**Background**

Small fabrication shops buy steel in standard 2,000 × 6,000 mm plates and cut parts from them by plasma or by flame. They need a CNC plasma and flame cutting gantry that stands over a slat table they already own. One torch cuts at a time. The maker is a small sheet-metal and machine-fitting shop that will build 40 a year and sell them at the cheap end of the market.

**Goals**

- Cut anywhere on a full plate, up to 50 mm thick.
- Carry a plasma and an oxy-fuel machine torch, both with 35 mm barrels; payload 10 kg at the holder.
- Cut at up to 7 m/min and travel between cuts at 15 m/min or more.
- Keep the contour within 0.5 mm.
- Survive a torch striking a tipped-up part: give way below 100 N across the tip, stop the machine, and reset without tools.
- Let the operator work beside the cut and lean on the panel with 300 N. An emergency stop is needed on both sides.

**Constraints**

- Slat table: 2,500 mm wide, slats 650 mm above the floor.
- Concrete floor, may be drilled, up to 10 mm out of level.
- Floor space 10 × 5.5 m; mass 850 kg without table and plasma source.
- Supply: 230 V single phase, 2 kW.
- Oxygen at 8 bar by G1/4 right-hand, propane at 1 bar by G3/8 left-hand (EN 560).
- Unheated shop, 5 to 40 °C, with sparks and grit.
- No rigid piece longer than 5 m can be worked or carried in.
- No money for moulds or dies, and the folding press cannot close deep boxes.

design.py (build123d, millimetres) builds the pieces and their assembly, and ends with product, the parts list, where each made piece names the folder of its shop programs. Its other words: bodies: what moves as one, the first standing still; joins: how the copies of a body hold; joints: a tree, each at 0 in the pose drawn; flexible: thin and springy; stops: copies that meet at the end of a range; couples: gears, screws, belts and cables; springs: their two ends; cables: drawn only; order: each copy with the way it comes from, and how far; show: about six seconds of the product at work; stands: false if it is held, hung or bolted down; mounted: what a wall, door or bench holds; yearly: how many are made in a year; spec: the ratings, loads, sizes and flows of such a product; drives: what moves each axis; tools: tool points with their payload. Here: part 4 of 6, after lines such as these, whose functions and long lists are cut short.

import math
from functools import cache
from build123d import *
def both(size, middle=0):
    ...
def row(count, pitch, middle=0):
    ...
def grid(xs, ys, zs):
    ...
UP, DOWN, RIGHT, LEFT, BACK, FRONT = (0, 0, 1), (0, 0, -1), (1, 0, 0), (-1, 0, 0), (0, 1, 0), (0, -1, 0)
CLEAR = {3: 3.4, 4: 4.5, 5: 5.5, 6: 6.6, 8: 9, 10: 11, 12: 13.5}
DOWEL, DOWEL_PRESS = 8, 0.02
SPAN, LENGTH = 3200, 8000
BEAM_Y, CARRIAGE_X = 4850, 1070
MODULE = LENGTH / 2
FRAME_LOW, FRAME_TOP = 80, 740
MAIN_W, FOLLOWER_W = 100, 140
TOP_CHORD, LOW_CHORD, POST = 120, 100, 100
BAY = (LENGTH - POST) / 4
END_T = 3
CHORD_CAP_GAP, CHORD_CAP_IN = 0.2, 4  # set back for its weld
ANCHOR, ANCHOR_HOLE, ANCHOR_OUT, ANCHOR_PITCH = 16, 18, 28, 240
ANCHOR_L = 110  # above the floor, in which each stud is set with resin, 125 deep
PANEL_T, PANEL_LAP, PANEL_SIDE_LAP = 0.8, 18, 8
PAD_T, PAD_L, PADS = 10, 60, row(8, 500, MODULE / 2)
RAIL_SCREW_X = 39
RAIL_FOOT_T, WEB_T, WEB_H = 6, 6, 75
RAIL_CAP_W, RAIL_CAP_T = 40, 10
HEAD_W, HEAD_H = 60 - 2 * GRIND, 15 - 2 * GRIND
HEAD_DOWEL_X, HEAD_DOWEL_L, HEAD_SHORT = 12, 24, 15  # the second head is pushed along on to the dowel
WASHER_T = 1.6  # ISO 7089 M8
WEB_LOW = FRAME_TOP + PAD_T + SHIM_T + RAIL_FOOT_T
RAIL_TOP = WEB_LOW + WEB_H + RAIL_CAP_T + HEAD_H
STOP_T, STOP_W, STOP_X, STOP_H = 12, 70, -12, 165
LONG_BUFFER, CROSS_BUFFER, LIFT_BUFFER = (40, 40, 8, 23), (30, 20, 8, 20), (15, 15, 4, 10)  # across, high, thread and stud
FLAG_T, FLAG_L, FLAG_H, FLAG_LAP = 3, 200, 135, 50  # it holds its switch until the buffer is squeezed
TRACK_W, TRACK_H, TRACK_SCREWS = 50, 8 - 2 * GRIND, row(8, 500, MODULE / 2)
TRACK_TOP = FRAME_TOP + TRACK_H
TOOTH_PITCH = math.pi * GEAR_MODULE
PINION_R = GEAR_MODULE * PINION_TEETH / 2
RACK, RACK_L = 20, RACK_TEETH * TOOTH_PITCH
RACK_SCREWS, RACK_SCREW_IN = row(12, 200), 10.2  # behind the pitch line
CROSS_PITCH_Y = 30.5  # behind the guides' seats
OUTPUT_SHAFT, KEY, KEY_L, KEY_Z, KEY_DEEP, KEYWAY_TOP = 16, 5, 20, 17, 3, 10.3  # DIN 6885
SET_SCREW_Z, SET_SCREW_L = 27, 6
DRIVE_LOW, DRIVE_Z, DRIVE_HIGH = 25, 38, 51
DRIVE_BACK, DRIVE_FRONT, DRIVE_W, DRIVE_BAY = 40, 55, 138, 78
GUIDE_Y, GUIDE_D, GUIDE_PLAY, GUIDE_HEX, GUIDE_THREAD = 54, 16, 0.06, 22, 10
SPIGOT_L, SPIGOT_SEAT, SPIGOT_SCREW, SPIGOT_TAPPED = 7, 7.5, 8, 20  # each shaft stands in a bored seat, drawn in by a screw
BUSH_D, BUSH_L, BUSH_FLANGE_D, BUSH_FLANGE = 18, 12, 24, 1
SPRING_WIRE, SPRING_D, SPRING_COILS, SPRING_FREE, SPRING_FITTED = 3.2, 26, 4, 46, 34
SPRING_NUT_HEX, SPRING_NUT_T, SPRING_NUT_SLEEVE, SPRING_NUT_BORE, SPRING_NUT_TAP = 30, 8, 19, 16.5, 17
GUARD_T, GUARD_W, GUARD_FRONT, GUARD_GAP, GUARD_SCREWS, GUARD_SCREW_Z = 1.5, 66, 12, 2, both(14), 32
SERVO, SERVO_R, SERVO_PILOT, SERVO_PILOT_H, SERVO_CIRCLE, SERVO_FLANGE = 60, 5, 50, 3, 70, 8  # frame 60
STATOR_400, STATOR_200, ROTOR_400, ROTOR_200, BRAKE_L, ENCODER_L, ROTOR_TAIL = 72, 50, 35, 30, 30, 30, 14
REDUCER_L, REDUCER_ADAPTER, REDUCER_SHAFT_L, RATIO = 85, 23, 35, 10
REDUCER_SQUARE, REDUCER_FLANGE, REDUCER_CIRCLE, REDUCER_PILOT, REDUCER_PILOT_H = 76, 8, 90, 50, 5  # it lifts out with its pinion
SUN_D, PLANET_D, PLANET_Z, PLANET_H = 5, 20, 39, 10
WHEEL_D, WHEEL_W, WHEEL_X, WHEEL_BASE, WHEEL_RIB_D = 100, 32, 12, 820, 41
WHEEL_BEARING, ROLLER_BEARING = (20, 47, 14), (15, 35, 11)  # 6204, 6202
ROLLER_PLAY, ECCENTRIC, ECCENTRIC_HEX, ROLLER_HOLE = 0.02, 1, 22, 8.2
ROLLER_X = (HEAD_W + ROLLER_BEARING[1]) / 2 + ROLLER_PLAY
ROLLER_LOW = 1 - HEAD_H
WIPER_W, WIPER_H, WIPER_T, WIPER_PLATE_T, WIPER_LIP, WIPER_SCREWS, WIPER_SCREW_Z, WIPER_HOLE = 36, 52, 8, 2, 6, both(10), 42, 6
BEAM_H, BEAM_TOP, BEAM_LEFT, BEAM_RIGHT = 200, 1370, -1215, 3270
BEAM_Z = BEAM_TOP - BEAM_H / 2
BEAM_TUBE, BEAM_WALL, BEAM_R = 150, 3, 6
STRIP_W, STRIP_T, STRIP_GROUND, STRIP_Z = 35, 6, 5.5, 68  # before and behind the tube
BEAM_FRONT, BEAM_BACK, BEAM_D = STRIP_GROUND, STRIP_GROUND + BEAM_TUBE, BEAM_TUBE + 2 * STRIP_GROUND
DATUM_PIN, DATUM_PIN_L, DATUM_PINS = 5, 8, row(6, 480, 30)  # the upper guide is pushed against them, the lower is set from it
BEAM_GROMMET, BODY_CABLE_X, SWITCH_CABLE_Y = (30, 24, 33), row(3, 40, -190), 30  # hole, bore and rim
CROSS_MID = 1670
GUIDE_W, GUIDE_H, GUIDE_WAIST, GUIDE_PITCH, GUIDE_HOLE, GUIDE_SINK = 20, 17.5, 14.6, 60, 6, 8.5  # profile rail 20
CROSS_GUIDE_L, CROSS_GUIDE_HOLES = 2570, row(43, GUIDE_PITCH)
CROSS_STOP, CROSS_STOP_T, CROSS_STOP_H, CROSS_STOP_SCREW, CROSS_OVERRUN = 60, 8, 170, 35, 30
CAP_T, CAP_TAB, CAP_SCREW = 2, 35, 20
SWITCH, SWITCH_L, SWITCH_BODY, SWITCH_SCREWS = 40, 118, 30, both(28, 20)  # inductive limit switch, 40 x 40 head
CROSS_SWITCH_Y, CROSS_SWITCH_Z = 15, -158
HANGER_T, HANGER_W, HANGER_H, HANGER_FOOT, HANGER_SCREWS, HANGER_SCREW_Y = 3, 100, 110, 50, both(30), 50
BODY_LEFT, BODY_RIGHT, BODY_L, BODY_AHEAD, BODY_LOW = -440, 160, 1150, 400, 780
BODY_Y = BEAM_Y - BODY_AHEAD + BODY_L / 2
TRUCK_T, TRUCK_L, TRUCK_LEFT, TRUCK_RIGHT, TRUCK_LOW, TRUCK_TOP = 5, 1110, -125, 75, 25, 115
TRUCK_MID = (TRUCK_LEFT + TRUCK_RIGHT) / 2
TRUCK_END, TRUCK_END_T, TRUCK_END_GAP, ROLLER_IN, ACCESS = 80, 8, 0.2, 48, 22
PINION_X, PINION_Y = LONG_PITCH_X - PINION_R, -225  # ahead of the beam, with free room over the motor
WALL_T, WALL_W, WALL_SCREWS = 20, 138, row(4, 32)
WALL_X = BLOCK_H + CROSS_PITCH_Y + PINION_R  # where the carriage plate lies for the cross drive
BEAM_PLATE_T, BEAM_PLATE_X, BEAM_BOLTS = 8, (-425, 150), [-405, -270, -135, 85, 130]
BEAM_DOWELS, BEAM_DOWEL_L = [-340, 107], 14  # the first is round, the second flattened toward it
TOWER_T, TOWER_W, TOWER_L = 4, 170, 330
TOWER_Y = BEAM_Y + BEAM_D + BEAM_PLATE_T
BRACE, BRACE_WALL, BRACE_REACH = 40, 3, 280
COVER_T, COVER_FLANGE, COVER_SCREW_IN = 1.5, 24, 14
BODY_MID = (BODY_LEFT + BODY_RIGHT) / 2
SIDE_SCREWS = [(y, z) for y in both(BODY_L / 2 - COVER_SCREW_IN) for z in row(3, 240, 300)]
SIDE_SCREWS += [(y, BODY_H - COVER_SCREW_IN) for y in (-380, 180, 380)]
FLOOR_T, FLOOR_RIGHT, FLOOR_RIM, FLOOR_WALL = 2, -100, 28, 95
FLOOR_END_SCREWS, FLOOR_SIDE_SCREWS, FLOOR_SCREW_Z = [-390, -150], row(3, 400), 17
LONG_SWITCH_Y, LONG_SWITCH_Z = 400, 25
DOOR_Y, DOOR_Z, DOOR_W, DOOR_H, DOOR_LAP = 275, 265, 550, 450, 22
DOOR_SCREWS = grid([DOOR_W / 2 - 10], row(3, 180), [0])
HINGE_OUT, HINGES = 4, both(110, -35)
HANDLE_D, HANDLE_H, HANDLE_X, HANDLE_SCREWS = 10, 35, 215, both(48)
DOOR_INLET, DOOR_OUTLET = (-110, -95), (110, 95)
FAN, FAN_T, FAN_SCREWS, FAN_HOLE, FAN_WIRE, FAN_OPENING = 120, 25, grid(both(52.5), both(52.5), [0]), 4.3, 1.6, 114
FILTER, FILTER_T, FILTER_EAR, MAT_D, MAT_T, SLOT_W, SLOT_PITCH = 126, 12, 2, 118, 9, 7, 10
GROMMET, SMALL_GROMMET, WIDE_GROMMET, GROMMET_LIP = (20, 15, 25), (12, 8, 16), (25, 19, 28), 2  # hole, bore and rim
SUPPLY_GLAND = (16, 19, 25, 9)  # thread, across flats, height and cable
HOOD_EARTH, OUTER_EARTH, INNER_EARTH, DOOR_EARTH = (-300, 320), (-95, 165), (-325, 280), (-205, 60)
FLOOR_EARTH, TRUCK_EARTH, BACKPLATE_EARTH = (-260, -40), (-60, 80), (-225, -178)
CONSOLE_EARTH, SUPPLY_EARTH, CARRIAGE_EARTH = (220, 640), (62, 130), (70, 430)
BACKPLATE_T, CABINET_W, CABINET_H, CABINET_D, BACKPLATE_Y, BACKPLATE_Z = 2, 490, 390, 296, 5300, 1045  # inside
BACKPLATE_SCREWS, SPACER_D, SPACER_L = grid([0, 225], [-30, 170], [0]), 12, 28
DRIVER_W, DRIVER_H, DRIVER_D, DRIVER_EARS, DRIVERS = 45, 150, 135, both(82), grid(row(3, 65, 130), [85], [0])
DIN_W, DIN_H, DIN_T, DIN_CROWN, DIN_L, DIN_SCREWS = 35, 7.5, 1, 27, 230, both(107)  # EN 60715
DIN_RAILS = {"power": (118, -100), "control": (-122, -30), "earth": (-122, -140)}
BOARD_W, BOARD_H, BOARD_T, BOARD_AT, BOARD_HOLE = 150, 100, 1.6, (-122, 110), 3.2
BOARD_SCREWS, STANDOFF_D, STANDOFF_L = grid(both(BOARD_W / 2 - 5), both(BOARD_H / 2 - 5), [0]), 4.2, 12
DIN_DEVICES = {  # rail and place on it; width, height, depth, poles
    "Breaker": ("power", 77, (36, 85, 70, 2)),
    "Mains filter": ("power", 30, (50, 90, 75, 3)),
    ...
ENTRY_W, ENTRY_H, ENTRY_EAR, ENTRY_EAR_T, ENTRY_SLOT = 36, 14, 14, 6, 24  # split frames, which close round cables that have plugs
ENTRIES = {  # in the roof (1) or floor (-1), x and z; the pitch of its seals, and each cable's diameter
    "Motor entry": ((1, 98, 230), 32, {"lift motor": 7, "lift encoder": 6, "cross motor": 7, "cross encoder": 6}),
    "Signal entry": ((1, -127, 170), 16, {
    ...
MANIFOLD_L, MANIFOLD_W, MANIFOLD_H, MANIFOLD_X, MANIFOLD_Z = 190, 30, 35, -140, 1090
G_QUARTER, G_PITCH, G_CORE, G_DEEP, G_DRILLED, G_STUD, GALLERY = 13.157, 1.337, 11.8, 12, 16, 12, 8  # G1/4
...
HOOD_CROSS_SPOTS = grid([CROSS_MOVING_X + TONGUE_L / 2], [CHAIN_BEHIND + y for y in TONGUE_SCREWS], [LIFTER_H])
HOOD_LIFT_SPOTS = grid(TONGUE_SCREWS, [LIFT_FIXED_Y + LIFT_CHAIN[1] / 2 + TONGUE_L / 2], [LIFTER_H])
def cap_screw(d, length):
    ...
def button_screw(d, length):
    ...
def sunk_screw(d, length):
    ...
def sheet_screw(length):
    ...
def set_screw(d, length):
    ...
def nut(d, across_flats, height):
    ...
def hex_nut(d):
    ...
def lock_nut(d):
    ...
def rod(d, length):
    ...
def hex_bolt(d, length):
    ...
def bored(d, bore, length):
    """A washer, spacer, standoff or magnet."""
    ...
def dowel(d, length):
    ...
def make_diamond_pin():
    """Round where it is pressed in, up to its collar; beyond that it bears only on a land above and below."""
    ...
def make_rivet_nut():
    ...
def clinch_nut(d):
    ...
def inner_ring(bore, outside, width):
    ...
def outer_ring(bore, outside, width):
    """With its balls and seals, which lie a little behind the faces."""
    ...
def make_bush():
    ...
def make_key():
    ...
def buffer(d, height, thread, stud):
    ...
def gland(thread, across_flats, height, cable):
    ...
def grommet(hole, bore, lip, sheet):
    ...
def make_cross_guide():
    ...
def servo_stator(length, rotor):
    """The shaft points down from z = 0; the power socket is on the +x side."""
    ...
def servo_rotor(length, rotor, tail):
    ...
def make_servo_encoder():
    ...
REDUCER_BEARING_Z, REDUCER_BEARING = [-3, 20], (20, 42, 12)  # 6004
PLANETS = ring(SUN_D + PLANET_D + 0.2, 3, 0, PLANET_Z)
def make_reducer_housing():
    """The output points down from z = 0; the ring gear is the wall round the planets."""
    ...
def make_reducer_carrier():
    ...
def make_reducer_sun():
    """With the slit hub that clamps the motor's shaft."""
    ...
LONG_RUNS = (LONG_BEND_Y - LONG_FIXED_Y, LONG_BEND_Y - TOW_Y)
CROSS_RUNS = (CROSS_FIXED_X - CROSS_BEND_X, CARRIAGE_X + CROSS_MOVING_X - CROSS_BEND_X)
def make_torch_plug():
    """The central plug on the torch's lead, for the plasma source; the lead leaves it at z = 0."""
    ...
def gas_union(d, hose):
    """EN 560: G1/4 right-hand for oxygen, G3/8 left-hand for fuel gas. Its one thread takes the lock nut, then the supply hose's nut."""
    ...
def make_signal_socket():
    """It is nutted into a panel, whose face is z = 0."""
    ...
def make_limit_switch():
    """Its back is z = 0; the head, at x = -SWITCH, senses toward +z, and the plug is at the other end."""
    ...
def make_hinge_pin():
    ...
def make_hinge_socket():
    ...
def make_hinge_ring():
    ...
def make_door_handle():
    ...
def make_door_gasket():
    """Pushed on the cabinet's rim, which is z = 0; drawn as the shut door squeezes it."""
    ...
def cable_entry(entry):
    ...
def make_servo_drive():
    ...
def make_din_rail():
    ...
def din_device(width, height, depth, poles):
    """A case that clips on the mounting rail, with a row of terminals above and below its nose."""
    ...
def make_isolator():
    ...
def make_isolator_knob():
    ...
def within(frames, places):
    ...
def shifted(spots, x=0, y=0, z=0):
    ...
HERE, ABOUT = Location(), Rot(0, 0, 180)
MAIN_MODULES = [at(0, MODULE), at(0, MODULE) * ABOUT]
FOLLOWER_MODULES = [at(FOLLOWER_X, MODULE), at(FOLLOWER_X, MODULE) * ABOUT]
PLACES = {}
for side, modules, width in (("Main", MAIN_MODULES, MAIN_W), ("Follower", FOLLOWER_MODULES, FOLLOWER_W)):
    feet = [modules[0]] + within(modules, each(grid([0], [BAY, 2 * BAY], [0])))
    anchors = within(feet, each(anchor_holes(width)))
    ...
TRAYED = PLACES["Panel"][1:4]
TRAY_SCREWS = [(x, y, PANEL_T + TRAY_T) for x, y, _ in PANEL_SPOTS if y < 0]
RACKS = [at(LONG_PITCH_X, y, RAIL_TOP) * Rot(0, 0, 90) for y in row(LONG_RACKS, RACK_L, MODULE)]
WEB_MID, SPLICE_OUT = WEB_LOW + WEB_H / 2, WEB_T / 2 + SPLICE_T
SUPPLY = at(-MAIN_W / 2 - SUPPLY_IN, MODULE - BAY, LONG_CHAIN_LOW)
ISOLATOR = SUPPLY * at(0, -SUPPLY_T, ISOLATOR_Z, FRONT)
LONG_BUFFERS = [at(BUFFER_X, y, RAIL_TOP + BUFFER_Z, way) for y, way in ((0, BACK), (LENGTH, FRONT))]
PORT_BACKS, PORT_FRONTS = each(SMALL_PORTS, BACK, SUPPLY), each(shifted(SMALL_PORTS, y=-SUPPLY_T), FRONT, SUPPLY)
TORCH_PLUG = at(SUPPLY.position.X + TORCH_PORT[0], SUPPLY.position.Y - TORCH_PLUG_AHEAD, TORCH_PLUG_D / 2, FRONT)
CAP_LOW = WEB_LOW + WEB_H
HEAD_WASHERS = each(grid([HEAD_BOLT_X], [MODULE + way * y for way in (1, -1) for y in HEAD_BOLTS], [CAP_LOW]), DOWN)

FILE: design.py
PLACES |= {
    "Rail pad": within(MAIN_MODULES, each(grid([0], PADS, [FRAME_TOP]))),
    "Limit flag": each(grid([-MAIN_W / 2], [LENGTH - FLAG_Y, FLAG_Y], [FRAME_TOP - FLAG_LAP]), LEFT),
    "Rail shim": within(MAIN_MODULES, each(grid([0], PADS, [FRAME_TOP + PAD_T]))),
    "Rail foot": within(MAIN_MODULES, [at(z=WEB_LOW - RAIL_FOOT_T)]),
    "Rail web": within(MAIN_MODULES, [at(z=WEB_MID)]),
    "Rail cap": [at(0, MODULE, CAP_LOW + RAIL_CAP_T / 2, way) for way in (UP, DOWN)],
    "Rail head": [at(0, MODULE, RAIL_TOP - HEAD_H / 2, way) for way in (UP, DOWN)],
    "Chord cap": within(FOLLOWER_MODULES, [at(0, CHORD_CAP_IN + END_T, FRAME_TOP - TOP_CHORD / 2, FRONT)]),
    "Head dowel": [at(HEAD_DOWEL_X, MODULE + HEAD_DOWEL_L / 2, RAIL_TOP - HEAD_H / 2, FRONT)],
    "Head washer": HEAD_WASHERS,
    "Head bolt": within(HEAD_WASHERS, [at(z=WASHER_T)]),
    "End stop": each(grid([0], [LENGTH + STOP_T, 0], [WEB_LOW]), FRONT),
    "Rail screw": within(MAIN_MODULES, each(grid(both(RAIL_SCREW_X), PADS, [WEB_LOW]))),
    "Splice plate": [at(way[0] * WEB_T / 2, MODULE, WEB_MID, way) for way in (LEFT, RIGHT)],
    "Splice bolt": each(grid([SPLICE_OUT], SPLICE_HOLES, [WEB_MID]), RIGHT, MAIN_MODULES[0]),
    "Splice nut": each(grid([-SPLICE_OUT], SPLICE_HOLES, [WEB_MID]), LEFT, MAIN_MODULES[0]),
    "Long buffer": LONG_BUFFERS,
    "Long buffer nut": within(LONG_BUFFERS, [at(z=-STOP_T, way=DOWN)]),
    "Track": within(FOLLOWER_MODULES, [at(z=FRAME_TOP)]),
    "Rivet nut": within(FOLLOWER_MODULES, each(grid([0], TRACK_SCREWS, [FRAME_TOP]))),
    "Track screw": within(FOLLOWER_MODULES, each(grid([0], TRACK_SCREWS, [TRACK_TOP]))),
    "Panel screw": [panel * at(x, y, PANEL_T) for panel in PLACES["Panel"] for x, y, _ in PANEL_SPOTS if y > 0 or panel not in TRAYED],
    "Long tray": each(grid([TRAY_X], row(4, BAY, MODULE)[1:], [TRAY_Z])),
    "Tray screw": within(TRAYED, each(TRAY_SCREWS)),
    "Supply bracket": [SUPPLY],
    "Supply gland": [SUPPLY * at(0, 0, ISOLATOR_Z, BACK)],
    "Fuel union": PORT_BACKS[:1],
    "Fuel union nut": PORT_FRONTS[:1],
    "Gas union": PORT_BACKS[1:2],
    "Gas union nut": PORT_FRONTS[1:2],
    "Signal socket": PORT_FRONTS[2:],
    "Bulkhead nut": PORT_BACKS[2:],
    "Lead grommet": [SUPPLY * at(TORCH_PORT[0], -SUPPLY_T, TORCH_PORT[1], FRONT)],
    "Torch plug": [TORCH_PLUG],
    "Isolator": [ISOLATOR],
    "Isolator knob": [ISOLATOR],
    "Isolator screw": each(grid([0], ISOLATOR_SCREWS, [4]), UP, ISOLATOR),
}

TRUCK, BEAM, LEG = at(0, BODY_Y, RAIL_TOP), at(0, BEAM_Y, BEAM_Z), at(SPAN, BEAM_Y, TRACK_TOP)
BODY, TOWER = at(0, BODY_Y, BODY_LOW), at(TRUCK_MID, TOWER_Y, TOWER_LOW)
WHEELS = each(grid([WHEEL_X], both(WHEEL_BASE / 2), [WHEEL_D / 2]), RIGHT, TRUCK) + [LEG * at(WHEEL_X, BEAM_D / 2, WHEEL_D / 2, RIGHT)]
WHEEL_NUTS = [wheel * at(z=TRUCK_RIGHT - WHEEL_X + wall) for wheel, wall in zip(WHEELS, (TRUCK_T, TRUCK_T, LEG_T))]
WHEEL_BEARINGS = within(WHEELS, [at(z=BEARING_SPACER_L / 2), at(z=-BEARING_SPACER_L / 2, way=DOWN)])
ROLLER_BOLTS = each(grid(both(ROLLER_X), ROLLER_YS, [ROLLER_LOW]), UP, TRUCK)
ROLLERS = within(ROLLER_BOLTS, [at(y=-ECCENTRIC)])
WIPERS = [TRUCK * at(WHEEL_X, way[1] * TRUCK_L / 2, 0, way) for way in (FRONT, BACK)]
WIPERS += [LEG * at(WHEEL_X, -LEG_T, 0, FRONT), LEG * at(WHEEL_X, LEG_BACK + LEG_COVER_T, 0, BACK)]

PLACES |= {
    "Truck": [TRUCK],
    "Front truck end": [TRUCK * at(0, -TRUCK_L / 2, TRUCK_LOW)],
    "Rear truck end": [TRUCK * at(0, TRUCK_L / 2, TRUCK_LOW)],
    "Beam bracket": [TOWER],
    "Bracket cheek": [TOWER],
    "Beam plate": [at(0, TOWER_Y, BEAM_Z, FRONT)],
    "Diagonal brace": [at(TOWER_LEFT - BRACE_REACH / 2, TOWER_Y + BRACE_REACH / 2, BEAM_Z) * Rot(0, 0, -135)],
    "Outrigger": [at(BODY_MID, BODY_Y, TOWER_LOW) * turn * at(y=COVER_T - HALF) for turn in (HERE, ABOUT)],
    "Wheel": WHEELS,
    "Wheel bearing outer": WHEEL_BEARINGS,
    "Wheel bearing inner": WHEEL_BEARINGS,
    "Bearing spacer": within(WHEELS, [at(z=-BEARING_SPACER_L / 2)]),
    "Axle": within(WHEELS, [at(z=-WHEEL_W / 2)]),
    "Axle sleeve": within(WHEELS, [at(z=WHEEL_W / 2)]),
    "Axle washer": WHEEL_NUTS,
    "Axle nut": within(WHEEL_NUTS, [at(z=3)]),
    "Eccentric": ROLLERS,
    "Roller outer": ROLLERS,
    "Roller inner": ROLLERS,
    "Keeper": ROLLER_BOLTS,
    "Roller screw": within(ROLLER_BOLTS, [at(z=ECCENTRIC_L + TRUCK_END_T)]),
    "Wiper": WIPERS,
    "Wiper plate": within(WIPERS, [at(z=WIPER_T)]),
    "Wiper screw": within(WIPERS, each(shifted(WIPER_SPOTS, z=WIPER_T + WIPER_PLATE_T))),
}

LONG_DRIVE = TRUCK * at(PINION_X, PINION_Y)
CROSS_DRIVE = at(CARRIAGE_X, BEAM_Y + CROSS_PITCH_Y + PINION_R, BEAM_TOP + STRIP_T) * Rot(0, 0, -90)
DRIVES = [LONG_DRIVE, CROSS_DRIVE]
RACKS += [at(CROSS_MID, BEAM_Y + CROSS_PITCH_Y, BEAM_TOP + STRIP_T)]
REDUCERS = within(DRIVES, [at(z=DRIVE_Z)])
SERVOS = within(REDUCERS, [at(z=REDUCER_L)])
SPRING_X = -DRIVE_BACK - BUSH_FLANGE


def meshed(drive, rack):
    """The pinion's place, turned so that its teeth stand in the rack's gaps."""
    rolled = (rack.inverse() * drive).position.X % TOOTH_PITCH
    return drive * Rot(0, 0, -math.degrees(rolled / PINION_R))


def on_guides(x, way):
    return within(DRIVES, each(grid([x], both(GUIDE_Y), [DRIVE_Z]), way))


PINIONS = [meshed(LONG_DRIVE, RACKS[0]), meshed(CROSS_DRIVE, RACKS[-1])]
PLACES |= {
    "Rack": RACKS,
    "Rack screw": within(RACKS, each(grid(RACK_SCREWS, [-RACK_SCREW_IN], [RACK]))),
    "Drive wall": [LONG_DRIVE * at(WALL_X, way=RIGHT)],
    "Drive wall screw": each(WALL_SPOTS, UP, TRUCK),
    "Guide shaft": on_guides(0, RIGHT),
    "Spigot screw": [
        drive * at(WALL_X + wall, y, DRIVE_Z, RIGHT) for drive, wall in zip(DRIVES, (WALL_T, PLATE_T)) for y in both(GUIDE_Y)
    ],
    "Drive plate": DRIVES,
    "Long guard": [LONG_DRIVE],
    "Cross guard": [CROSS_DRIVE],
    "Guard screw": within(DRIVES, each(shifted(GUARD_SPOTS, x=-GUARD_T), LEFT)),
    "Front bush": on_guides(DRIVE_FRONT, RIGHT),
    "Rear bush": on_guides(-DRIVE_BACK, LEFT),
    "Mesh spring": on_guides(SPRING_X, LEFT),
    "Spring nut": on_guides(SPRING_X - SPRING_FITTED, RIGHT),
    "Spring lock nut": on_guides(SPRING_X - SPRING_FITTED - SPRING_NUT_T, LEFT),
    "Reducer housing": REDUCERS,
    "Reducer carrier": within(PINIONS, [at(z=DRIVE_Z)]),
    "Reducer planet": within(within(PINIONS, [at(z=DRIVE_Z)]), each(PLANETS)),
    "Reducer sun": REDUCERS,
    "Reducer bearing": within(REDUCERS, each(grid([0], [0], REDUCER_BEARING_Z))),
    "Reducer screw": within(REDUCERS, each(shifted(REDUCER_SCREWS, z=REDUCER_FLANGE))),
    "Key": within(PINIONS, [Plane((OUTPUT_SHAFT / 2 - KEY_DEEP, 0, KEY_Z), UP, RIGHT).location]),
    "Pinion": PINIONS,
    "Pinion screw": within(PINIONS, [at(0, OUTPUT_SHAFT / 2 + SET_SCREW_L, SET_SCREW_Z, BACK)]),
    "Servo stator": SERVOS,
    "Servo rotor": SERVOS,
    "Servo encoder": within(SERVOS, [at(z=SERVO_FLANGE + STATOR_400)]),
    "Servo screw": within(SERVOS, each(shifted(SERVO_SCREWS, z=SERVO_FLANGE))),
}

BEAM_STRIPS = ("Upper guide seat", "Lower guide seat", "Upper beam pad", "Lower beam pad", "Rack seat")
CROSS_GUIDES = each(grid([CROSS_MID], [0], both(STRIP_Z)), FRONT, BEAM)
CROSS_STOPS = [BEAM * at(CROSS_MID - CROSS_STOP_OUT) * ABOUT, BEAM * at(CROSS_MID + CROSS_STOP_OUT, way=DOWN)]
HANGERS = each(grid(HANGER_XS, [CROSS_SWITCH_Y], [-BEAM_H / 2]), UP, BEAM)
SWITCH_WALLS = (FLOOR_T, FLOOR_T, HANGER_T, HANGER_T)
SWITCH_MID = sum(SWITCH_SCREWS) / 2
SWITCHES = [BODY * at(FLOOR_RIGHT, way * LONG_SWITCH_Y, LONG_SWITCH_Z, RIGHT) * turn for way, turn in ((-1, HERE), (1, ABOUT))]
SWITCHES += [hanger * at(z=HANGER_SWITCH_Z, way=FRONT) * turn * at(-SWITCH_MID) for hanger, turn in zip(HANGERS, (HERE, ABOUT))]

PLACES |= {
    "Beam": [BEAM],
    **{name: [BEAM] for name in BEAM_STRIPS},
    "Datum pin": each(shifted(DATUM_SPOTS, y=BEAM_FRONT), FRONT, BEAM),
    "Beam dowel": each(shifted(BEAM_DOWEL_SPOTS[:1], y=-STRIP_GROUND), BACK, BEAM),
    "Diamond pin": each(shifted(BEAM_DOWEL_SPOTS[1:], y=-STRIP_GROUND), BACK, BEAM),
    "Beam bolt": each(shifted(BEAM_PLATE_SPOTS, y=BEAM_PLATE_T), BACK, BEAM),
    "Beam cap": [BEAM * at(BEAM_LEFT)],
    "Beam cap screw": each(shifted(CAP_SPOTS, y=CAP_T), BACK, BEAM),
    "Cross guide": CROSS_GUIDES,
    "Cross guide screw": within(CROSS_GUIDES, each(grid(CROSS_GUIDE_HOLES, [0], [GUIDE_H - GUIDE_SINK]))),
    "Cross stop": CROSS_STOPS,
    "Cross stop screw": each(shifted(CROSS_STOP_SPOTS, y=-CROSS_STOP_T), FRONT, BEAM),
    "Cross buffer": within(CROSS_STOPS, [at(y=-CROSS_BUFFER_Y, way=LEFT)]),
    "Cross buffer nut": within(CROSS_STOPS, [at(CROSS_STOP_T, -CROSS_BUFFER_Y, 0, RIGHT)]),
    "Switch hanger": HANGERS,
    "Hanger screw": each(shifted(HANGER_SPOTS, z=-HANGER_T), DOWN, BEAM),
    "Limit switch": SWITCHES,
    "Limit switch screw": within(SWITCHES, each(grid(SWITCH_SCREWS, [0], [SWITCH_BODY]))),
    "Limit switch nut": [switch * at(x, 0, -wall, DOWN) for switch, wall in zip(SWITCHES, SWITCH_WALLS) for x in SWITCH_SCREWS],
    "Beam grommet": each(BODY_CABLE_SPOTS, BACK, BEAM) + each(CONSOLE_CABLE_SPOTS, FRONT, BEAM) + each(SWITCH_CABLE_SPOTS, DOWN, BEAM),
    "Lead trough": [BEAM * at(y=BEAM_BACK)],
    "Chain shelf": [BEAM * at(y=BEAM_BACK)],
    "Duct screw": each(shifted(DUCT_SPOTS, y=2 * DUCT_T), BACK, BEAM),
    "Follower leg": [LEG],
    "Leg bolt": each(shifted(LEG_SPOTS, y=-LEG_T), FRONT, BEAM),
    "Leg cover": [LEG],
    "Leg clinch nut": each(LEG_WIPER_SPOTS, FRONT, LEG),
    "Leg cover screw": each(shifted(LEG_LIP_SPOTS, y=LEG_COVER_T), BACK, LEG) + each(shifted(LEG_LAP_SPOTS, x=-LEG_COVER_T), LEFT, LEG),
}

OUTER_SIDE, INNER_SIDE = BODY * at(BODY_LEFT, way=RIGHT), BODY * at(HOOD_RIGHT, way=RIGHT)
DOOR = OUTER_SIDE * at(DOOR_Y, DOOR_Z, -COVER_T)
BACKPLATE = at(BACKPLATE_X, BACKPLATE_Y, BACKPLATE_Z, LEFT)
DOOR_HINGES = [DOOR * at(-DOOR_W / 2 - HINGE_OUT, y, COVER_T) * Rot(0, 180, 0) for y in HINGES]
ENTRY_FRAMES = {
    entry: BACKPLATE * Plane((x, side * CABINET_OUT[1], z), RIGHT, (0, side, 0)).location for entry, ((side, x, z), _, _) in ENTRIES.items()
}
MANIFOLD = at(MANIFOLD_X, BODY_Y + HALF, MANIFOLD_Z, BACK)
VALVE_PORTS = [MANIFOLD * Plane((x, MANIFOLD_W, PORT_Z), RIGHT, BACK).location for x in VALVES]
INLET_PORTS = [MANIFOLD * at(way[0] * MANIFOLD_L / 2, 0, PORT_Z, way) for way in (LEFT, RIGHT)]
GAS_VALVES = within(VALVE_PORTS, [at(z=SEALING_RING[2])])
TOW = at(TOW_X, TOW_MID, BODY_LOW)


def through_ends(spots):
    """The same screws in the hood's front and back, from (x, z)."""
    return [BODY * at(x, way[1] * HALF, z, way) for way in (FRONT, BACK) for x, z in spots]


PLACES |= {
    "Body hood": [BODY],
    "Hood screw": through_ends(HOOD_SPOTS),
    "Body floor": [BODY],
    "Floor screw": through_ends([(x, FLOOR_SCREW_Z) for x in FLOOR_END_SCREWS]),
    "Floor grommet": each([(x, y, FLOOR_T) for x, y in FLOOR_GROMMETS], UP, BODY),
    "Switch grommet": each(FLOOR_CABLE_SPOTS, RIGHT, BODY),
    "Floor clinch nut": each(shifted(TOW_SPOTS, z=FLOOR_T), UP, BODY),
    "Tow bracket": [TOW],
    "Tow screw": each(shifted(TOW_SPOTS, z=-TOW_T), DOWN, BODY),
    "Outer side": [OUTER_SIDE],
    "Inner side": [INNER_SIDE],
    "Side screw": each([(y, z, 0) for y, z in SIDE_SCREWS] + grid(FLOOR_SIDE_SCREWS, [FLOOR_SCREW_Z], [0]), DOWN, OUTER_SIDE)
    + each([(y, z, COVER_T) for y, z in SIDE_SCREWS], UP, INNER_SIDE),
    "Service door": [DOOR],
    "Door clinch nut": each(shifted(DOOR_SCREWS, z=2 * COVER_T), UP, DOOR),
    "Door screw": each(DOOR_SCREWS, DOWN, DOOR),
    "Hinge pin": DOOR_HINGES,
    "Hinge ring": DOOR_HINGES,
    "Hinge socket": DOOR_HINGES,
    "Door handle": [DOOR * at(HANDLE_X, way=DOWN)],
    "Handle screw": each(shifted(HANDLE_SPOTS, z=COVER_T), UP, DOOR),
    "Backplate": [BACKPLATE],
    "Cabinet wall": [BACKPLATE * turn * at(CABINET_W / 2) for turn in (HERE, ABOUT)],
    "Door gasket": [BACKPLATE * at(z=CABINET_D)],
    **{entry: [frame] for entry, frame in ENTRY_FRAMES.items()},
    "Entry screw": [frame * at(x, 0, ENTRY_EAR_T) for entry, frame in ENTRY_FRAMES.items() for x in entry_screws(entry)],
    "Backplate spacer": each(shifted(BACKPLATE_SCREWS, z=-BACKPLATE_T), DOWN, BACKPLATE),
    "Bracket clinch nut": each(shifted(BACKPLATE_SCREWS, z=-BACKPLATE_T - SPACER_L - TOWER_T), DOWN, BACKPLATE),
    "Backplate screw": each(BACKPLATE_SCREWS, UP, BACKPLATE),
    "Servo drive": each(DRIVERS, UP, BACKPLATE),
    "Servo drive screw": each(shifted(DRIVER_SPOTS, z=4), UP, BACKPLATE),
    "Mounting rail": [BACKPLATE * at(*middle) for middle in DIN_RAILS.values()],
    "Mounting rail screw": each(shifted(DIN_SPOTS, z=DIN_T), UP, BACKPLATE),
    **{name: [BACKPLATE * at(*DIN_RAILS[rail]) * at(x)] for name, (rail, x, _) in DIN_DEVICES.items()},
    "Standoff": each(shifted(BOARD_SPOTS, z=-BACKPLATE_T), UP, BACKPLATE),
    "Relay board": [BACKPLATE * at(*BOARD_AT, STANDOFF_L - BACKPLATE_T)],
    "Board screw": each(shifted(BOARD_SPOTS, z=STANDOFF_L - BACKPLATE_T + BOARD_T), UP, BACKPLATE),
    "Gas manifold": [MANIFOLD],
    "Hood clinch nut": each(shifted(MANIFOLD_SCREWS, z=-COVER_T), DOWN, MANIFOLD),
    "Manifold screw": each(shifted(MANIFOLD_SCREWS, z=MANIFOLD_H), UP, MANIFOLD),
    "Gas valve": GAS_VALVES,
    "Hood grommet": [at(VALVE_GROMMET[0], BODY_Y + HALF, VALVE_GROMMET[1], BACK)],
    "Sealing ring": VALVE_PORTS + INLET_PORTS,
    "Hose tail": within(INLET_PORTS[:1], [at(z=SEALING_RING[2])]),
    "Fuel tail": within(INLET_PORTS[1:], [at(z=SEALING_RING[2])]),
}

CONSOLE = at(CONSOLE_X, BEAM_Y - CONSOLE_GAP, CONSOLE_LOW)
CONSOLE_FACE, CONSOLE_DECK = CONSOLE * FACE, CONSOLE * DECK
FANS = [DOOR * at(*DOOR_INLET, COVER_T), CONSOLE * at(CONSOLE_INNER / 2, *CONSOLE_FAN, LEFT)]
INLETS = [DOOR * at(*DOOR_INLET, 0, DOWN), CONSOLE * at(CONSOLE_W / 2, *CONSOLE_FAN, RIGHT)]  # the fans blow in, so that no dust is drawn past the seams
OUTLETS = [DOOR * at(*DOOR_OUTLET, 0, DOWN), CONSOLE * at(-CONSOLE_W / 2, *CONSOLE_FAN, LEFT)]
FILTERS = [INLETS[0], OUTLETS[0], INLETS[1], OUTLETS[1]]
STOP_BUTTONS = [CONSOLE_FACE * at(STOP_BUTTON_X, CONTROLS_Y), LEG * at(LEG_RIGHT, BEAM_D / 2, LEG_BEAM_Z, RIGHT)]
PUSH_BUTTONS = each(grid(BUTTONS_X, [CONTROLS_Y], [0]), UP, CONSOLE_FACE)


def through_sides(spots, x, facing=1):
    """The same screws or nuts on the console's left and right, from (y, z)."""
    return [CONSOLE * at(side * x, y, z, RIGHT if side * facing > 0 else LEFT) for side in (-1, 1) for y, z in spots]


PLACES |= {
    "Console bracket": [CONSOLE],
    "Console bolt": each(shifted(CONSOLE_SPOTS, y=-BRACKET_T), FRONT, BEAM),
    "Console side": each(grid([-CONSOLE_W / 2, CONSOLE_INNER / 2], [0], [0]), RIGHT, CONSOLE),
    "Console back": [CONSOLE],
    "Console pan": [CONSOLE],
    "Console clinch nut": through_sides(CHEEK_SCREWS, CONSOLE_INNER / 2, -1),
    "Cheek screw": through_sides(CHEEK_SCREWS, CONSOLE_W / 2 + BRACKET_T + 0.1),
    "Console grommet": each(grid(CONSOLE_CABLES, [-CONSOLE_T], [BEAM_Z - CONSOLE_LOW]), FRONT, CONSOLE),
    "Console face": [CONSOLE_FACE],
    "Console deck": [CONSOLE_DECK],
    "Console screw": through_sides(CONSOLE_SIDE_SPOTS, CONSOLE_W / 2),
    "Controller": [CONSOLE_FACE * at(y=BEZEL_Y)],
    "Screen": [CONSOLE_FACE * at(y=BEZEL_Y)],
    "Height control": [CONSOLE_FACE * at(HEIGHT_X, CONTROLS_Y)],
    "Face screw": each(shifted(BEZEL_SPOTS, z=BEZEL_T) + shifted(HEIGHT_SPOTS, z=KEYPAD_T), UP, CONSOLE_FACE),
    "Keypad": [CONSOLE_DECK],
    "Key mat": [CONSOLE_DECK],
    "Keypad screw": each(shifted(KEYPAD_SCREWS, z=KEYPAD_T), UP, CONSOLE_DECK),
    "Stop button": STOP_BUTTONS,
    "Stop head": STOP_BUTTONS,
    "Stop nut": [button * at(z=-wall, way=DOWN) for button, wall in zip(STOP_BUTTONS, (CONSOLE_T, LEG_T))],
    "Stop contacts": STOP_BUTTONS,
    "Start button": PUSH_BUTTONS[:1],
    "Pause button": PUSH_BUTTONS[1:],
    "Button nut": within(PUSH_BUTTONS, [at(z=-CONSOLE_T, way=DOWN)]),
    "Fan": FANS,
    "Fan guard": within(FANS, [at(z=FAN_T)]),
    "Fan nut": within(FANS, each(shifted(FAN_SCREWS, z=FAN_T + FAN_WIRE))),
    "Fan screw": within(INLETS, each(shifted(FAN_SCREWS, z=FILTER_EAR))),
    "Filter grille": FILTERS,
    "Filter mat": FILTERS,
    "Filter screw": within(OUTLETS, each(shifted(FAN_SCREWS, z=FILTER_EAR))),
    "Filter nut": [outlet * at(x, y, -wall, DOWN) for outlet, wall in zip(OUTLETS, (COVER_T, CONSOLE_T)) for x, y, _ in FAN_SCREWS],
}

LIFTER = at(CARRIAGE_X, PLATE_Y, LIFTER_LOW)
SPINDLE, SLIDE = LIFTER * at(y=SCREW_Y), LIFTER * at(0, SLIDE_Y, SADDLE_Z)
LIFT_SERVO, BALL_NUT_SEAT = SPINDLE * at(z=MOTOR_Z), SPINDLE * at(z=SADDLE_Z + SADDLE_H / 2)
FIXED_BEARINGS = each(grid([0], [0], [FIXED_Z, FIXED_Z + FIXED_BEARING[2]]), UP, SPINDLE)
SENSORS = each(grid([LIFT_SENSOR_X], [0], LIFT_SENSOR_Z), FRONT, LIFTER)
SEAT, HOLDER = SLIDE * at(0, TORCH_Y, SEAT_Z), SLIDE * at(0, TORCH_Y, HOLDER_Z)
BREAKAWAY = SEAT * at(z=BREAKAWAY_GAP)
PLASMA, FLAME = HOLDER * at(TORCH_X, 0, WORKING_TIP), HOLDER * at(-TORCH_X, 0, PARKED_TIP)


def upright(z):
    return [LIFTER * Plane((x, 0, z), UP, FRONT).location for x in both(LIFT_GUIDE_X)]


def through_lifter(x, zs):
    return [LIFTER * at(way[0] * x, PLATE_T / 2, z, way) for way in (LEFT, RIGHT) for z in zs]


PLACES |= {
    "Cross block": each(shifted(CROSS_BLOCKS, y=BEAM_Y - PLATE_Y), FRONT, LIFTER),
    "Carriage plate": [LIFTER],
    "Cross block screw": each(shifted(CROSS_BLOCK_SPOTS, y=CROSS_BLOCK_SINK), FRONT, LIFTER),
    "Lift guide": upright(LIFT_GUIDE_Z),
    "Lift guide screw": each(shifted(LIFT_GUIDE_SPOTS, y=GUIDE_SINK - GUIDE_H), FRONT, LIFTER),
    "Lift block": upright(SADDLE_Z),
    "Foot block": [SPINDLE],
    "Head block": [SPINDLE * at(z=TOP_BLOCK_Z)],
    "Motor plate": [SPINDLE * at(z=MOTOR_Z - MOTOR_PLATE_T)],
    "Mount screw": each(MOUNT_SPOTS, BACK, LIFTER),
    "Lift buffer": [SPINDLE * at(LIFT_BUFFER_X, 0, z, way) for z, way in ((MOUNT_T, UP), (TOP_BLOCK_Z, DOWN))],
    "Ball screw": [SPINDLE],
    "Ball nut": [BALL_NUT_SEAT],
    "Ball nut screw": each(shifted(BALL_NUT_SCREWS, z=BALL_FLANGE_T), UP, BALL_NUT_SEAT),
    "Floating bearing outer": [SPINDLE * at(z=FLOATING_Z)],
    "Floating bearing inner": [SPINDLE * at(z=FLOATING_Z)],
    "Circlip": [SPINDLE * at(z=FLOATING_Z - 1)],
    "Fixed bearing outer": FIXED_BEARINGS,
    "Fixed bearing inner": FIXED_BEARINGS,
    "Bearing nut": [SPINDLE * at(z=FIXED_TOP)],
    "Bearing cap": [SPINDLE * at(z=FIXED_TOP)],
    "Bearing cap screw": each(shifted(BEARING_CAP_SCREWS, z=FIXED_TOP + BEARING_CAP_T), UP, SPINDLE),
    "Coupling": [SPINDLE * at(z=COUPLING_Z)],
    "Lift stator": [LIFT_SERVO],
    "Lift rotor": [LIFT_SERVO],
    "Lift brake": [LIFT_SERVO * at(z=SERVO_FLANGE + STATOR_200)],
    "Lift encoder": [LIFT_SERVO * at(z=SERVO_FLANGE + STATOR_200 + BRAKE_L)],
    "Lift servo screw": each(shifted(SERVO_SCREWS, z=SERVO_FLANGE), UP, LIFT_SERVO),
    "Lift sensor": SENSORS,
    "Lift sensor screw": within(SENSORS, each(grid([0], SENSOR_SCREWS, [SENSOR]))),
    "Left lifter cover": [LIFTER],
    "Right lifter cover": [LIFTER],
    "Lifter cover screw": through_lifter(COVER_HALF, LIFTER_SCREWS[:1]),
    "Carriage hood": [LIFTER],
    "Hood cheek": [LIFTER],
    "Carriage hood screw": through_lifter(HOOD_HALF, LIFTER_SCREWS[1:]),
    "Saddle": [SPINDLE * at(z=SADDLE_Z)],
    "Slide": [SLIDE],
    "Slide screw": each(SADDLE_SPOTS, FRONT, SLIDE),
    "Breakaway seat": [SEAT],
    "Seat screw": each(shifted(SEAT_SPOTS, y=-SEAT_T), FRONT, SLIDE),
    "Crash sensor": each(CRASH_SENSORS, UP, SEAT),
    "Crash sensor nut": each(shifted(CRASH_SENSORS, z=-SEAT_T), DOWN, SEAT),
    "Chain arm": [SLIDE],
    "Chain arm screw": each(shifted(ARM_SPOTS, y=-ARM_T), FRONT, SLIDE),
    "Breakaway plate": [BREAKAWAY],
    "Ball": each(shifted(BALLS, z=BALL_SUNK), DOWN, BREAKAWAY),
    "Magnet": each(shifted(MAGNETS, z=MAGNET_DEEP), DOWN, BREAKAWAY),
    "Magnet screw": each(shifted(MAGNETS, z=BREAKAWAY_T), UP, BREAKAWAY),
    "Holder screw": each(HOLDER_SCREWS, DOWN, BREAKAWAY),
    "Torch holder": [HOLDER],
    "Torch clamp": each(TORCH_SPOTS, UP, HOLDER),
    "Clamp screw": each(grid(CLAMP_SPOTS, [-CLAMP_T - CLAMP_GAP / 2], [0]), FRONT, HOLDER),
    "Plasma torch": [PLASMA],
    "Plasma cap": [PLASMA],
    "Flame torch": [FLAME],
}

LONG_BEND = at(LONG_CHAIN_X, LONG_BEND_Y, LONG_CHAIN_LOW + LONG_CHAIN[1] / 2 + LONG_CHAIN[2]) * Rot(0, 0, -90)
CROSS_BEND = BEAM * at(CROSS_BEND_X, CROSS_CHAIN_Y, DUCT_TOP + CROSS_CHAIN[1] / 2 + CROSS_CHAIN[2])
LIFT_BEND = Plane((CARRIAGE_X, PLATE_Y + LIFT_FIXED_Y - LIFT_CHAIN[2], LIFT_BEND_Z), DOWN, FRONT).location
CHAINS = {"Long": LONG_BEND, "Cross": CROSS_BEND, "Lift": LIFT_BEND}


def chain_screws(bend, size, run, side, screws=TONGUE_SCREWS):
    """In the tongue of the lower (-1) or upper (1) run, from inside the loop."""
    z = side * (size[2] + size[1] / 2 - TONGUE_T)
    return each(grid([run + TONGUE_L / 2], screws, [z]), UP if side < 0 else DOWN, bend)

PLACES |= {
    **{f"{axis} chain {part}": [bend] for axis, bend in CHAINS.items() for part in ("run", "loop")},
    "Tray chain screw": chain_screws(LONG_BEND, LONG_CHAIN, LONG_RUNS[0], -1),
    "Tow chain screw": chain_screws(LONG_BEND, LONG_CHAIN, LONG_RUNS[1], 1),
    "Tow chain nut": each(grid([LONG_CHAIN_X - TOW_X + x for x in TONGUE_SCREWS], [0], [TOW_T - TOW_H]), UP, TOW),
    "Duct chain screw": chain_screws(CROSS_BEND, CROSS_CHAIN, CROSS_RUNS[0], -1, CROSS_FOOT_SCREWS),
    "Cross chain screw": chain_screws(CROSS_BEND, CROSS_CHAIN, CROSS_RUNS[1], 1),
    "Cross chain nut": each(HOOD_CROSS_SPOTS, UP, LIFTER),
    "Lift chain screw": each(shifted(HOOD_LIFT_SPOTS, z=TONGUE_T), UP, LIFTER),
    "Arm chain screw": each(grid(TONGUE_SCREWS, [ARM_REACH - TONGUE_T], [ARM_CHAIN_Z]), FRONT, SLIDE),
}

EARTHED = {  # the place of each stud's tag, whose wire leaves along y, and the sheet under it
    "Supply bracket": (SUPPLY * at(SUPPLY_EARTH[0], -SUPPLY_T, SUPPLY_EARTH[1], FRONT), SUPPLY_T),
    "Backplate": (BACKPLATE * at(*BACKPLATE_EARTH) * Rot(0, 0, -90), BACKPLATE_T),
    "Truck": (TRUCK * at(TRUCK_LEFT - TRUCK_T, *TRUCK_EARTH, LEFT) * ABOUT, TRUCK_T),
    "Body hood": (BODY * at(HOOD_EARTH[0], HALF - COVER_T, HOOD_EARTH[1], FRONT) * ABOUT, COVER_T),
    "Body floor": (BODY * at(*FLOOR_EARTH, FLOOR_T), FLOOR_T),
    "Outer side": (OUTER_SIDE * at(*OUTER_EARTH, COVER_T) * ABOUT, COVER_T),
    "Inner side": (INNER_SIDE * at(*INNER_EARTH, 0, DOWN), COVER_T),
    "Service door": (DOOR * at(*DOOR_EARTH, COVER_T) * ABOUT, COVER_T),
    "Console back": (CONSOLE * at(CONSOLE_EARTH[0], -CONSOLE_T, CONSOLE_EARTH[1], FRONT) * ABOUT, CONSOLE_T),
}
EARTH_TAGS = [tag for tag, _ in EARTHED.values()]
CARRIAGE_TAG = LIFTER * at(CARRIAGE_EARTH[0], 0, CARRIAGE_EARTH[1], FRONT)
PLACES |= {
    "Earth stud": [tag * at(z=-sheet) for tag, sheet in EARTHED.values()],
    "Earth tag": EARTH_TAGS,
    "Earth nut": within(EARTH_TAGS, [at(z=1)]),
    "Carriage earth tag": [CARRIAGE_TAG],
    "Carriage earth screw": [CARRIAGE_TAG * at(z=1)],
}


if __name__ == "__main__":
    assembly = Compound(children=[
        *[place * make_main_top_chord() for place in PLACES["Main top chord"]],  # Main top chord
        *[place * make_main_low_chord() for place in PLACES["Main low chord"]],  # Main low chord
        *[place * make_main_post() for place in PLACES["Main post"]],  # Main post
        *[place * make_main_joint_post() for place in PLACES["Main joint post"]],  # Main joint post
        *[place * make_main_end_plate() for place in PLACES["Main end plate"]],  # Main end plate
        *[place * make_main_foot_plate() for place in PLACES["Main foot plate"]],  # Main foot plate
        *[place * make_follower_top_chord() for place in PLACES["Follower top chord"]],  # Follower top chord
        *[place * make_follower_low_chord() for place in PLACES["Follower low chord"]],  # Follower low chord
        *[place * make_follower_post() for place in PLACES["Follower post"]],  # Follower post
        *[place * make_follower_joint_post() for place in PLACES["Follower joint post"]],  # Follower joint post
        *[place * make_follower_end_plate() for place in PLACES["Follower end plate"]],  # Follower end plate
        *[place * make_chord_cap() for place in PLACES["Chord cap"]],  # Chord cap
        *[place * make_follower_foot_plate() for place in PLACES["Follower foot plate"]],  # Follower foot plate
        *[place * rod(ANCHOR, ANCHOR_L) for place in PLACES["Anchor stud"]],  # Anchor stud
        *[place * hex_nut(ANCHOR) for place in PLACES["Levelling nut"]],  # Levelling nut
        *[place * hex_nut(ANCHOR) for place in PLACES["Anchor nut"]],  # Anchor nut
        *[place * hex_bolt(12, 25) for place in PLACES["Joint bolt"]],  # Joint bolt
        *[place * hex_nut(12) for place in PLACES["Joint nut"]],  # Joint nut
        *[place * make_panel() for place in PLACES["Panel"]],  # Panel
        *[place * sheet_screw(9.5) for place in PLACES["Panel screw"]],  # Panel screw
        *[place * make_rail_pad() for place in PLACES["Rail pad"]],  # Rail pad
        *[place * make_limit_flag() for place in PLACES["Limit flag"]],  # Limit flag
        *[place * make_rail_shim() for place in PLACES["Rail shim"]],  # Rail shim
        *[place * make_rail_foot() for place in PLACES["Rail foot"]],  # Rail foot
        *[place * make_rail_web() for place in PLACES["Rail web"]],  # Rail web
        *[place * make_rail_cap() for place in PLACES["Rail cap"]],  # Rail cap
        *[place * make_rail_head() for place in PLACES["Rail head"]],  # Rail head
        *[place * dowel(DOWEL, HEAD_DOWEL_L) for place in PLACES["Head dowel"]],  # Head dowel
        *[place * bored(16, 8.4, WASHER_T) for place in PLACES["Head washer"]],  # Head washer
        *[place * hex_bolt(8, 20) for place in PLACES["Head bolt"]],  # Head bolt
        *[place * make_end_stop() for place in PLACES["End stop"]],  # End stop
        *[place * cap_screw(8, 16) for place in PLACES["Rail screw"]],  # Rail screw
        *[place * make_splice_plate() for place in PLACES["Splice plate"]],  # Splice plate
        *[place * hex_bolt(10, 30) for place in PLACES["Splice bolt"]],  # Splice bolt
        *[place * hex_nut(10) for place in PLACES["Splice nut"]],  # Splice nut
        *[place * buffer(*LONG_BUFFER) for place in PLACES["Long buffer"]],  # Long buffer
        *[place * lock_nut(8) for place in PLACES["Long buffer nut"]],  # Long buffer nut
        *[place * make_track() for place in PLACES["Track"]],  # Track
        *[place * make_rivet_nut() for place in PLACES["Rivet nut"]],  # Rivet nut
        *[place * sunk_screw(5, 20) for place in PLACES["Track screw"]],  # Track screw
        *[place * make_rack() for place in PLACES["Rack"]],  # Rack
        *[place * button_screw(6, 30) for place in PLACES["Rack screw"]],  # Rack screw
        *[place * make_long_tray() for place in PLACES["Long tray"]],  # Long tray
        *[place * sheet_screw(9.5) for place in PLACES["Tray screw"]],  # Tray screw
        *[place * make_supply_bracket() for place in PLACES["Supply bracket"]],  # Supply bracket
        *[place * gland(*SUPPLY_GLAND) for place in PLACES["Supply gland"]],  # Supply gland
        *[place * gas_union(G_QUARTER, LARGE_HOSE) for place in PLACES["Gas union"]],  # Gas union
        *[place * nut(G_QUARTER, UNION_HEX, UNION_NUT_T) for place in PLACES["Gas union nut"]],  # Gas union nut
        *[place * gas_union(G_THREE_EIGHTHS, SMALL_HOSE) for place in PLACES["Fuel union"]],  # Fuel union
        *[place * nut(G_THREE_EIGHTHS, UNION_HEX, UNION_NUT_T) for place in PLACES["Fuel union nut"]],  # Fuel union nut
        *[place * make_signal_socket() for place in PLACES["Signal socket"]],  # Signal socket
        *[place * nut(16, 24, 8) for place in PLACES["Bulkhead nut"]],  # Bulkhead nut
        *[place * grommet(*WIDE_GROMMET, SUPPLY_T) for place in PLACES["Lead grommet"]],  # Lead grommet
        *[place * make_torch_plug() for place in PLACES["Torch plug"]],  # Torch plug
        *[place * make_isolator() for place in PLACES["Isolator"]],  # Isolator
        *[place * make_isolator_knob() for place in PLACES["Isolator knob"]],  # Isolator knob
        *[place * cap_screw(4, 10) for place in PLACES["Isolator screw"]],  # Isolator screw
        *[place * make_truck() for place in PLACES["Truck"]],  # Truck
        *[place * make_front_truck_end() for place in PLACES["Front truck end"]],  # Front truck end
        *[place * make_rear_truck_end() for place in PLACES["Rear truck end"]],  # Rear truck end
        *[place * make_beam_bracket() for place in PLACES["Beam bracket"]],  # Beam bracket
        *[place * make_bracket_cheek() for place in PLACES["Bracket cheek"]],  # Bracket cheek
        *[place * make_beam_plate() for place in PLACES["Beam plate"]],  # Beam plate
        *[place * make_diagonal_brace() for place in PLACES["Diagonal brace"]],  # Diagonal brace
        *[place * make_outrigger() for place in PLACES["Outrigger"]],  # Outrigger
        *[place * make_wheel() for place in PLACES["Wheel"]],  # Wheel
        *[place * outer_ring(*WHEEL_BEARING) for place in PLACES["Wheel bearing outer"]],  # Wheel bearing outer
        *[place * inner_ring(*WHEEL_BEARING) for place in PLACES["Wheel bearing inner"]],  # Wheel bearing inner
        *[place * make_bearing_spacer() for place in PLACES["Bearing spacer"]],  # Bearing spacer
        *[place * make_axle() for place in PLACES["Axle"]],  # Axle
        *[place * make_axle_sleeve() for place in PLACES["Axle sleeve"]],  # Axle sleeve
        *[place * bored(30, 17, 3) for place in PLACES["Axle washer"]],  # Axle washer
        *[place * lock_nut(16) for place in PLACES["Axle nut"]],  # Axle nut
        *[place * make_eccentric() for place in PLACES["Eccentric"]],  # Eccentric
        *[place * outer_ring(*ROLLER_BEARING) for place in PLACES["Roller outer"]],  # Roller outer
        *[place * inner_ring(*ROLLER_BEARING) for place in PLACES["Roller inner"]],  # Roller inner
        *[place * make_keeper() for place in PLACES["Keeper"]],  # Keeper
        *[place * cap_screw(8, 55) for place in PLACES["Roller screw"]],  # Roller screw
        *[place * make_wiper() for place in PLACES["Wiper"]],  # Wiper
        *[place * make_wiper_plate() for place in PLACES["Wiper plate"]],  # Wiper plate
        *[place * button_screw(4, 16) for place in PLACES["Wiper screw"]],  # Wiper screw
        *[place * make_drive_wall() for place in PLACES["Drive wall"]],  # Drive wall
        *[place * cap_screw(8, 20) for place in PLACES["Drive wall screw"]],  # Drive wall screw
        *[place * make_guide_shaft() for place in PLACES["Guide shaft"]],  # Guide shaft
        *[place * sunk_screw(SPIGOT_SCREW, 25) for place in PLACES["Spigot screw"]],  # Spigot screw
        *[place * make_drive_plate() for place in PLACES["Drive plate"]],  # Drive plate
        *[place * make_long_guard() for place in PLACES["Long guard"]],  # Long guard
        *[place * make_cross_guard() for place in PLACES["Cross guard"]],  # Cross guard
        *[place * button_screw(4, 8) for place in PLACES["Guard screw"]],  # Guard screw
        *[place * make_bush() for place in PLACES["Front bush"]],  # Front bush
        *[place * make_bush() for place in PLACES["Rear bush"]],  # Rear bush
        *[place * make_mesh_spring() for place in PLACES["Mesh spring"]],  # Mesh spring
        *[place * make_spring_nut() for place in PLACES["Spring nut"]],  # Spring nut
        *[place * nut(GUIDE_THREAD, 16, 5) for place in PLACES["Spring lock nut"]],  # Spring lock nut
        *[place * make_reducer_housing() for place in PLACES["Reducer housing"]],  # Reducer housing
        *[place * make_reducer_carrier() for place in PLACES["Reducer carrier"]],  # Reducer carrier
        *[place * bored(PLANET_D, 8.1, PLANET_H) for place in PLACES["Reducer planet"]],  # Reducer planet
        *[place * make_reducer_sun() for place in PLACES["Reducer sun"]],  # Reducer sun
        *[place * bored(REDUCER_BEARING[1], REDUCER_BEARING[0], REDUCER_BEARING[2]) for place in PLACES["Reducer bearing"]],  # Reducer bearing
        *[place * cap_screw(5, 20) for place in PLACES["Reducer screw"]],  # Reducer screw
        *[place * make_key() for place in PLACES["Key"]],  # Key
        *[place * make_pinion() for place in PLACES["Pinion"]],  # Pinion
        *[place * set_screw(5, SET_SCREW_L) for place in PLACES["Pinion screw"]],  # Pinion screw
        *[place * servo_stator(STATOR_400, ROTOR_400) for place in PLACES["Servo stator"]],  # Servo stator
        *[place * servo_rotor(STATOR_400, ROTOR_400, ROTOR_TAIL) for place in PLACES["Servo rotor"]],  # Servo rotor
        *[place * make_servo_encoder() for place in PLACES["Servo encoder"]],  # Servo encoder
        *[place * cap_screw(5, 16) for place in PLACES["Servo screw"]],  # Servo screw
        *[place * make_beam() for place in PLACES["Beam"]],  # Beam
        *[place * make_upper_guide_seat() for place in PLACES["Upper guide seat"]],  # Upper guide seat
        *[place * make_lower_guide_seat() for place in PLACES["Lower guide seat"]],  # Lower guide seat
        *[place * make_upper_beam_pad() for place in PLACES["Upper beam pad"]],  # Upper beam pad
        *[place * make_lower_beam_pad() for place in PLACES["Lower beam pad"]],  # Lower beam pad
        *[place * make_rack_seat() for place in PLACES["Rack seat"]],  # Rack seat
        *[place * dowel(DATUM_PIN, DATUM_PIN_L) for place in PLACES["Datum pin"]],  # Datum pin
        *[place * dowel(DOWEL, BEAM_DOWEL_L) for place in PLACES["Beam dowel"]],  # Beam dowel
        *[place * make_diamond_pin() for place in PLACES["Diamond pin"]],  # Diamond pin
        *[place * cap_screw(6, 16) for place in PLACES["Beam bolt"]],  # Beam bolt
        *[place * make_beam_cap() for place in PLACES["Beam cap"]],  # Beam cap
        *[place * button_screw(5, 10) for place in PLACES["Beam cap screw"]],  # Beam cap screw
        *[place * make_cross_guide() for place in PLACES["Cross guide"]],  # Cross guide
        *[place * cap_screw(5, 16) for place in PLACES["Cross guide screw"]],  # Cross guide screw
        *[place * make_cross_stop() for place in PLACES["Cross stop"]],  # Cross stop
        *[place * cap_screw(6, 16) for place in PLACES["Cross stop screw"]],  # Cross stop screw
        *[place * buffer(*CROSS_BUFFER) for place in PLACES["Cross buffer"]],  # Cross buffer
        *[place * lock_nut(8) for place in PLACES["Cross buffer nut"]],  # Cross buffer nut
        *[place * make_switch_hanger() for place in PLACES["Switch hanger"]],  # Switch hanger
        *[place * button_screw(5, 10) for place in PLACES["Hanger screw"]],  # Hanger screw
        *[place * make_limit_switch() for place in PLACES["Limit switch"]],  # Limit switch
        *[place * cap_screw(4, 40) for place in PLACES["Limit switch screw"]],  # Limit switch screw
        *[place * lock_nut(4) for place in PLACES["Limit switch nut"]],  # Limit switch nut
        *[place * grommet(*BEAM_GROMMET, BEAM_WALL) for place in PLACES["Beam grommet"]],  # Beam grommet
        *[place * make_lead_trough() for place in PLACES["Lead trough"]],  # Lead trough
        *[place * make_chain_shelf() for place in PLACES["Chain shelf"]],  # Chain shelf
        *[place * button_screw(5, 12) for place in PLACES["Duct screw"]],  # Duct screw
        *[place * make_follower_leg() for place in PLACES["Follower leg"]],  # Follower leg
        *[place * button_screw(6, 12) for place in PLACES["Leg bolt"]],  # Leg bolt
        *[place * make_leg_cover() for place in PLACES["Leg cover"]],  # Leg cover
        *[place * clinch_nut(4) for place in PLACES["Leg clinch nut"]],  # Leg clinch nut
        *[place * button_screw(4, 6) for place in PLACES["Leg cover screw"]],  # Leg cover screw
        *[place * make_body_hood() for place in PLACES["Body hood"]],  # Body hood
        *[place * button_screw(5, 8) for place in PLACES["Hood screw"]],  # Hood screw
        *[place * make_body_floor() for place in PLACES["Body floor"]],  # Body floor
        *[place * sheet_screw(9.5) for place in PLACES["Floor screw"]],  # Floor screw
        *[place * grommet(*WIDE_GROMMET, FLOOR_T) for place in PLACES["Floor grommet"]],  # Floor grommet
        *[place * grommet(*SMALL_GROMMET, FLOOR_T) for place in PLACES["Switch grommet"]],  # Switch grommet
        *[place * clinch_nut(6) for place in PLACES["Floor clinch nut"]],  # Floor clinch nut
        *[place * make_tow_bracket() for place in PLACES["Tow bracket"]],  # Tow bracket
        *[place * cap_screw(6, 10) for place in PLACES["Tow screw"]],  # Tow screw
        *[place * make_outer_side() for place in PLACES["Outer side"]],  # Outer side
        *[place * make_inner_side() for place in PLACES["Inner side"]],  # Inner side
        *[place * sheet_screw(9.5) for place in PLACES["Side screw"]],  # Side screw
        *[place * make_service_door() for place in PLACES["Service door"]],  # Service door
        *[place * clinch_nut(5) for place in PLACES["Door clinch nut"]],  # Door clinch nut
        *[place * button_screw(5, 8) for place in PLACES["Door screw"]],  # Door screw
        *[place * make_hinge_pin() for place in PLACES["Hinge pin"]],  # Hinge pin
        *[place * make_hinge_ring() for place in PLACES["Hinge ring"]],  # Hinge ring
        *[place * make_hinge_socket() for place in PLACES["Hinge socket"]],  # Hinge socket
        *[place * make_door_handle() for place in PLACES["Door handle"]],  # Door handle
        *[place * button_screw(4, 8) for place in PLACES["Handle screw"]],  # Handle screw
        *[place * make_backplate() for place in PLACES["Backplate"]],  # Backplate
        *[place * make_cabinet_wall() for place in PLACES["Cabinet wall"]],  # Cabinet wall
        *[place * make_door_gasket() for place in PLACES["Door gasket"]],  # Door gasket
        *[place * cable_entry("Motor entry") for place in PLACES["Motor entry"]],  # Motor entry
        *[place * cable_entry("Signal entry") for place in PLACES["Signal entry"]],  # Signal entry
        *[place * cable_entry("Supply entry") for place in PLACES["Supply entry"]],  # Supply entry
        *[place * sheet_screw(13) for place in PLACES["Entry screw"]],  # Entry screw
        *[place * bored(SPACER_D, CLEAR[6], SPACER_L) for place in PLACES["Backplate spacer"]],  # Backplate spacer
        *[place * clinch_nut(6) for place in PLACES["Bracket clinch nut"]],  # Bracket clinch nut
        *[place * cap_screw(6, 40) for place in PLACES["Backplate screw"]],  # Backplate screw
        *[place * make_servo_drive() for place in PLACES["Servo drive"]],  # Servo drive
        *[place * sheet_screw(13) for place in PLACES["Servo drive screw"]],  # Servo drive screw
        *[place * make_din_rail() for place in PLACES["Mounting rail"]],  # Mounting rail
        *[place * sheet_screw(9.5) for place in PLACES["Mounting rail screw"]],  # Mounting rail screw
        *[place * din_device(*DIN_DEVICES["Breaker"][2]) for place in PLACES["Breaker"]],  # Breaker
        *[place * din_device(*DIN_DEVICES["Mains filter"][2]) for place in PLACES["Mains filter"]],  # Mains filter
        *[place * din_device(*DIN_DEVICES["Contactor"][2]) for place in PLACES["Contactor"]],  # Contactor
        *[place * din_device(*DIN_DEVICES["Power supply"][2]) for place in PLACES["Power supply"]],  # Power supply
        *[place * din_device(*DIN_DEVICES["Terminals"][2]) for place in PLACES["Terminals"]],  # Terminals
        *[place * din_device(*DIN_DEVICES["Earth bar"][2]) for place in PLACES["Earth bar"]],  # Earth bar
        *[place * bored(STANDOFF_D, 3, STANDOFF_L) for place in PLACES["Standoff"]],  # Standoff
        *[place * make_relay_board() for place in PLACES["Relay board"]],  # Relay board
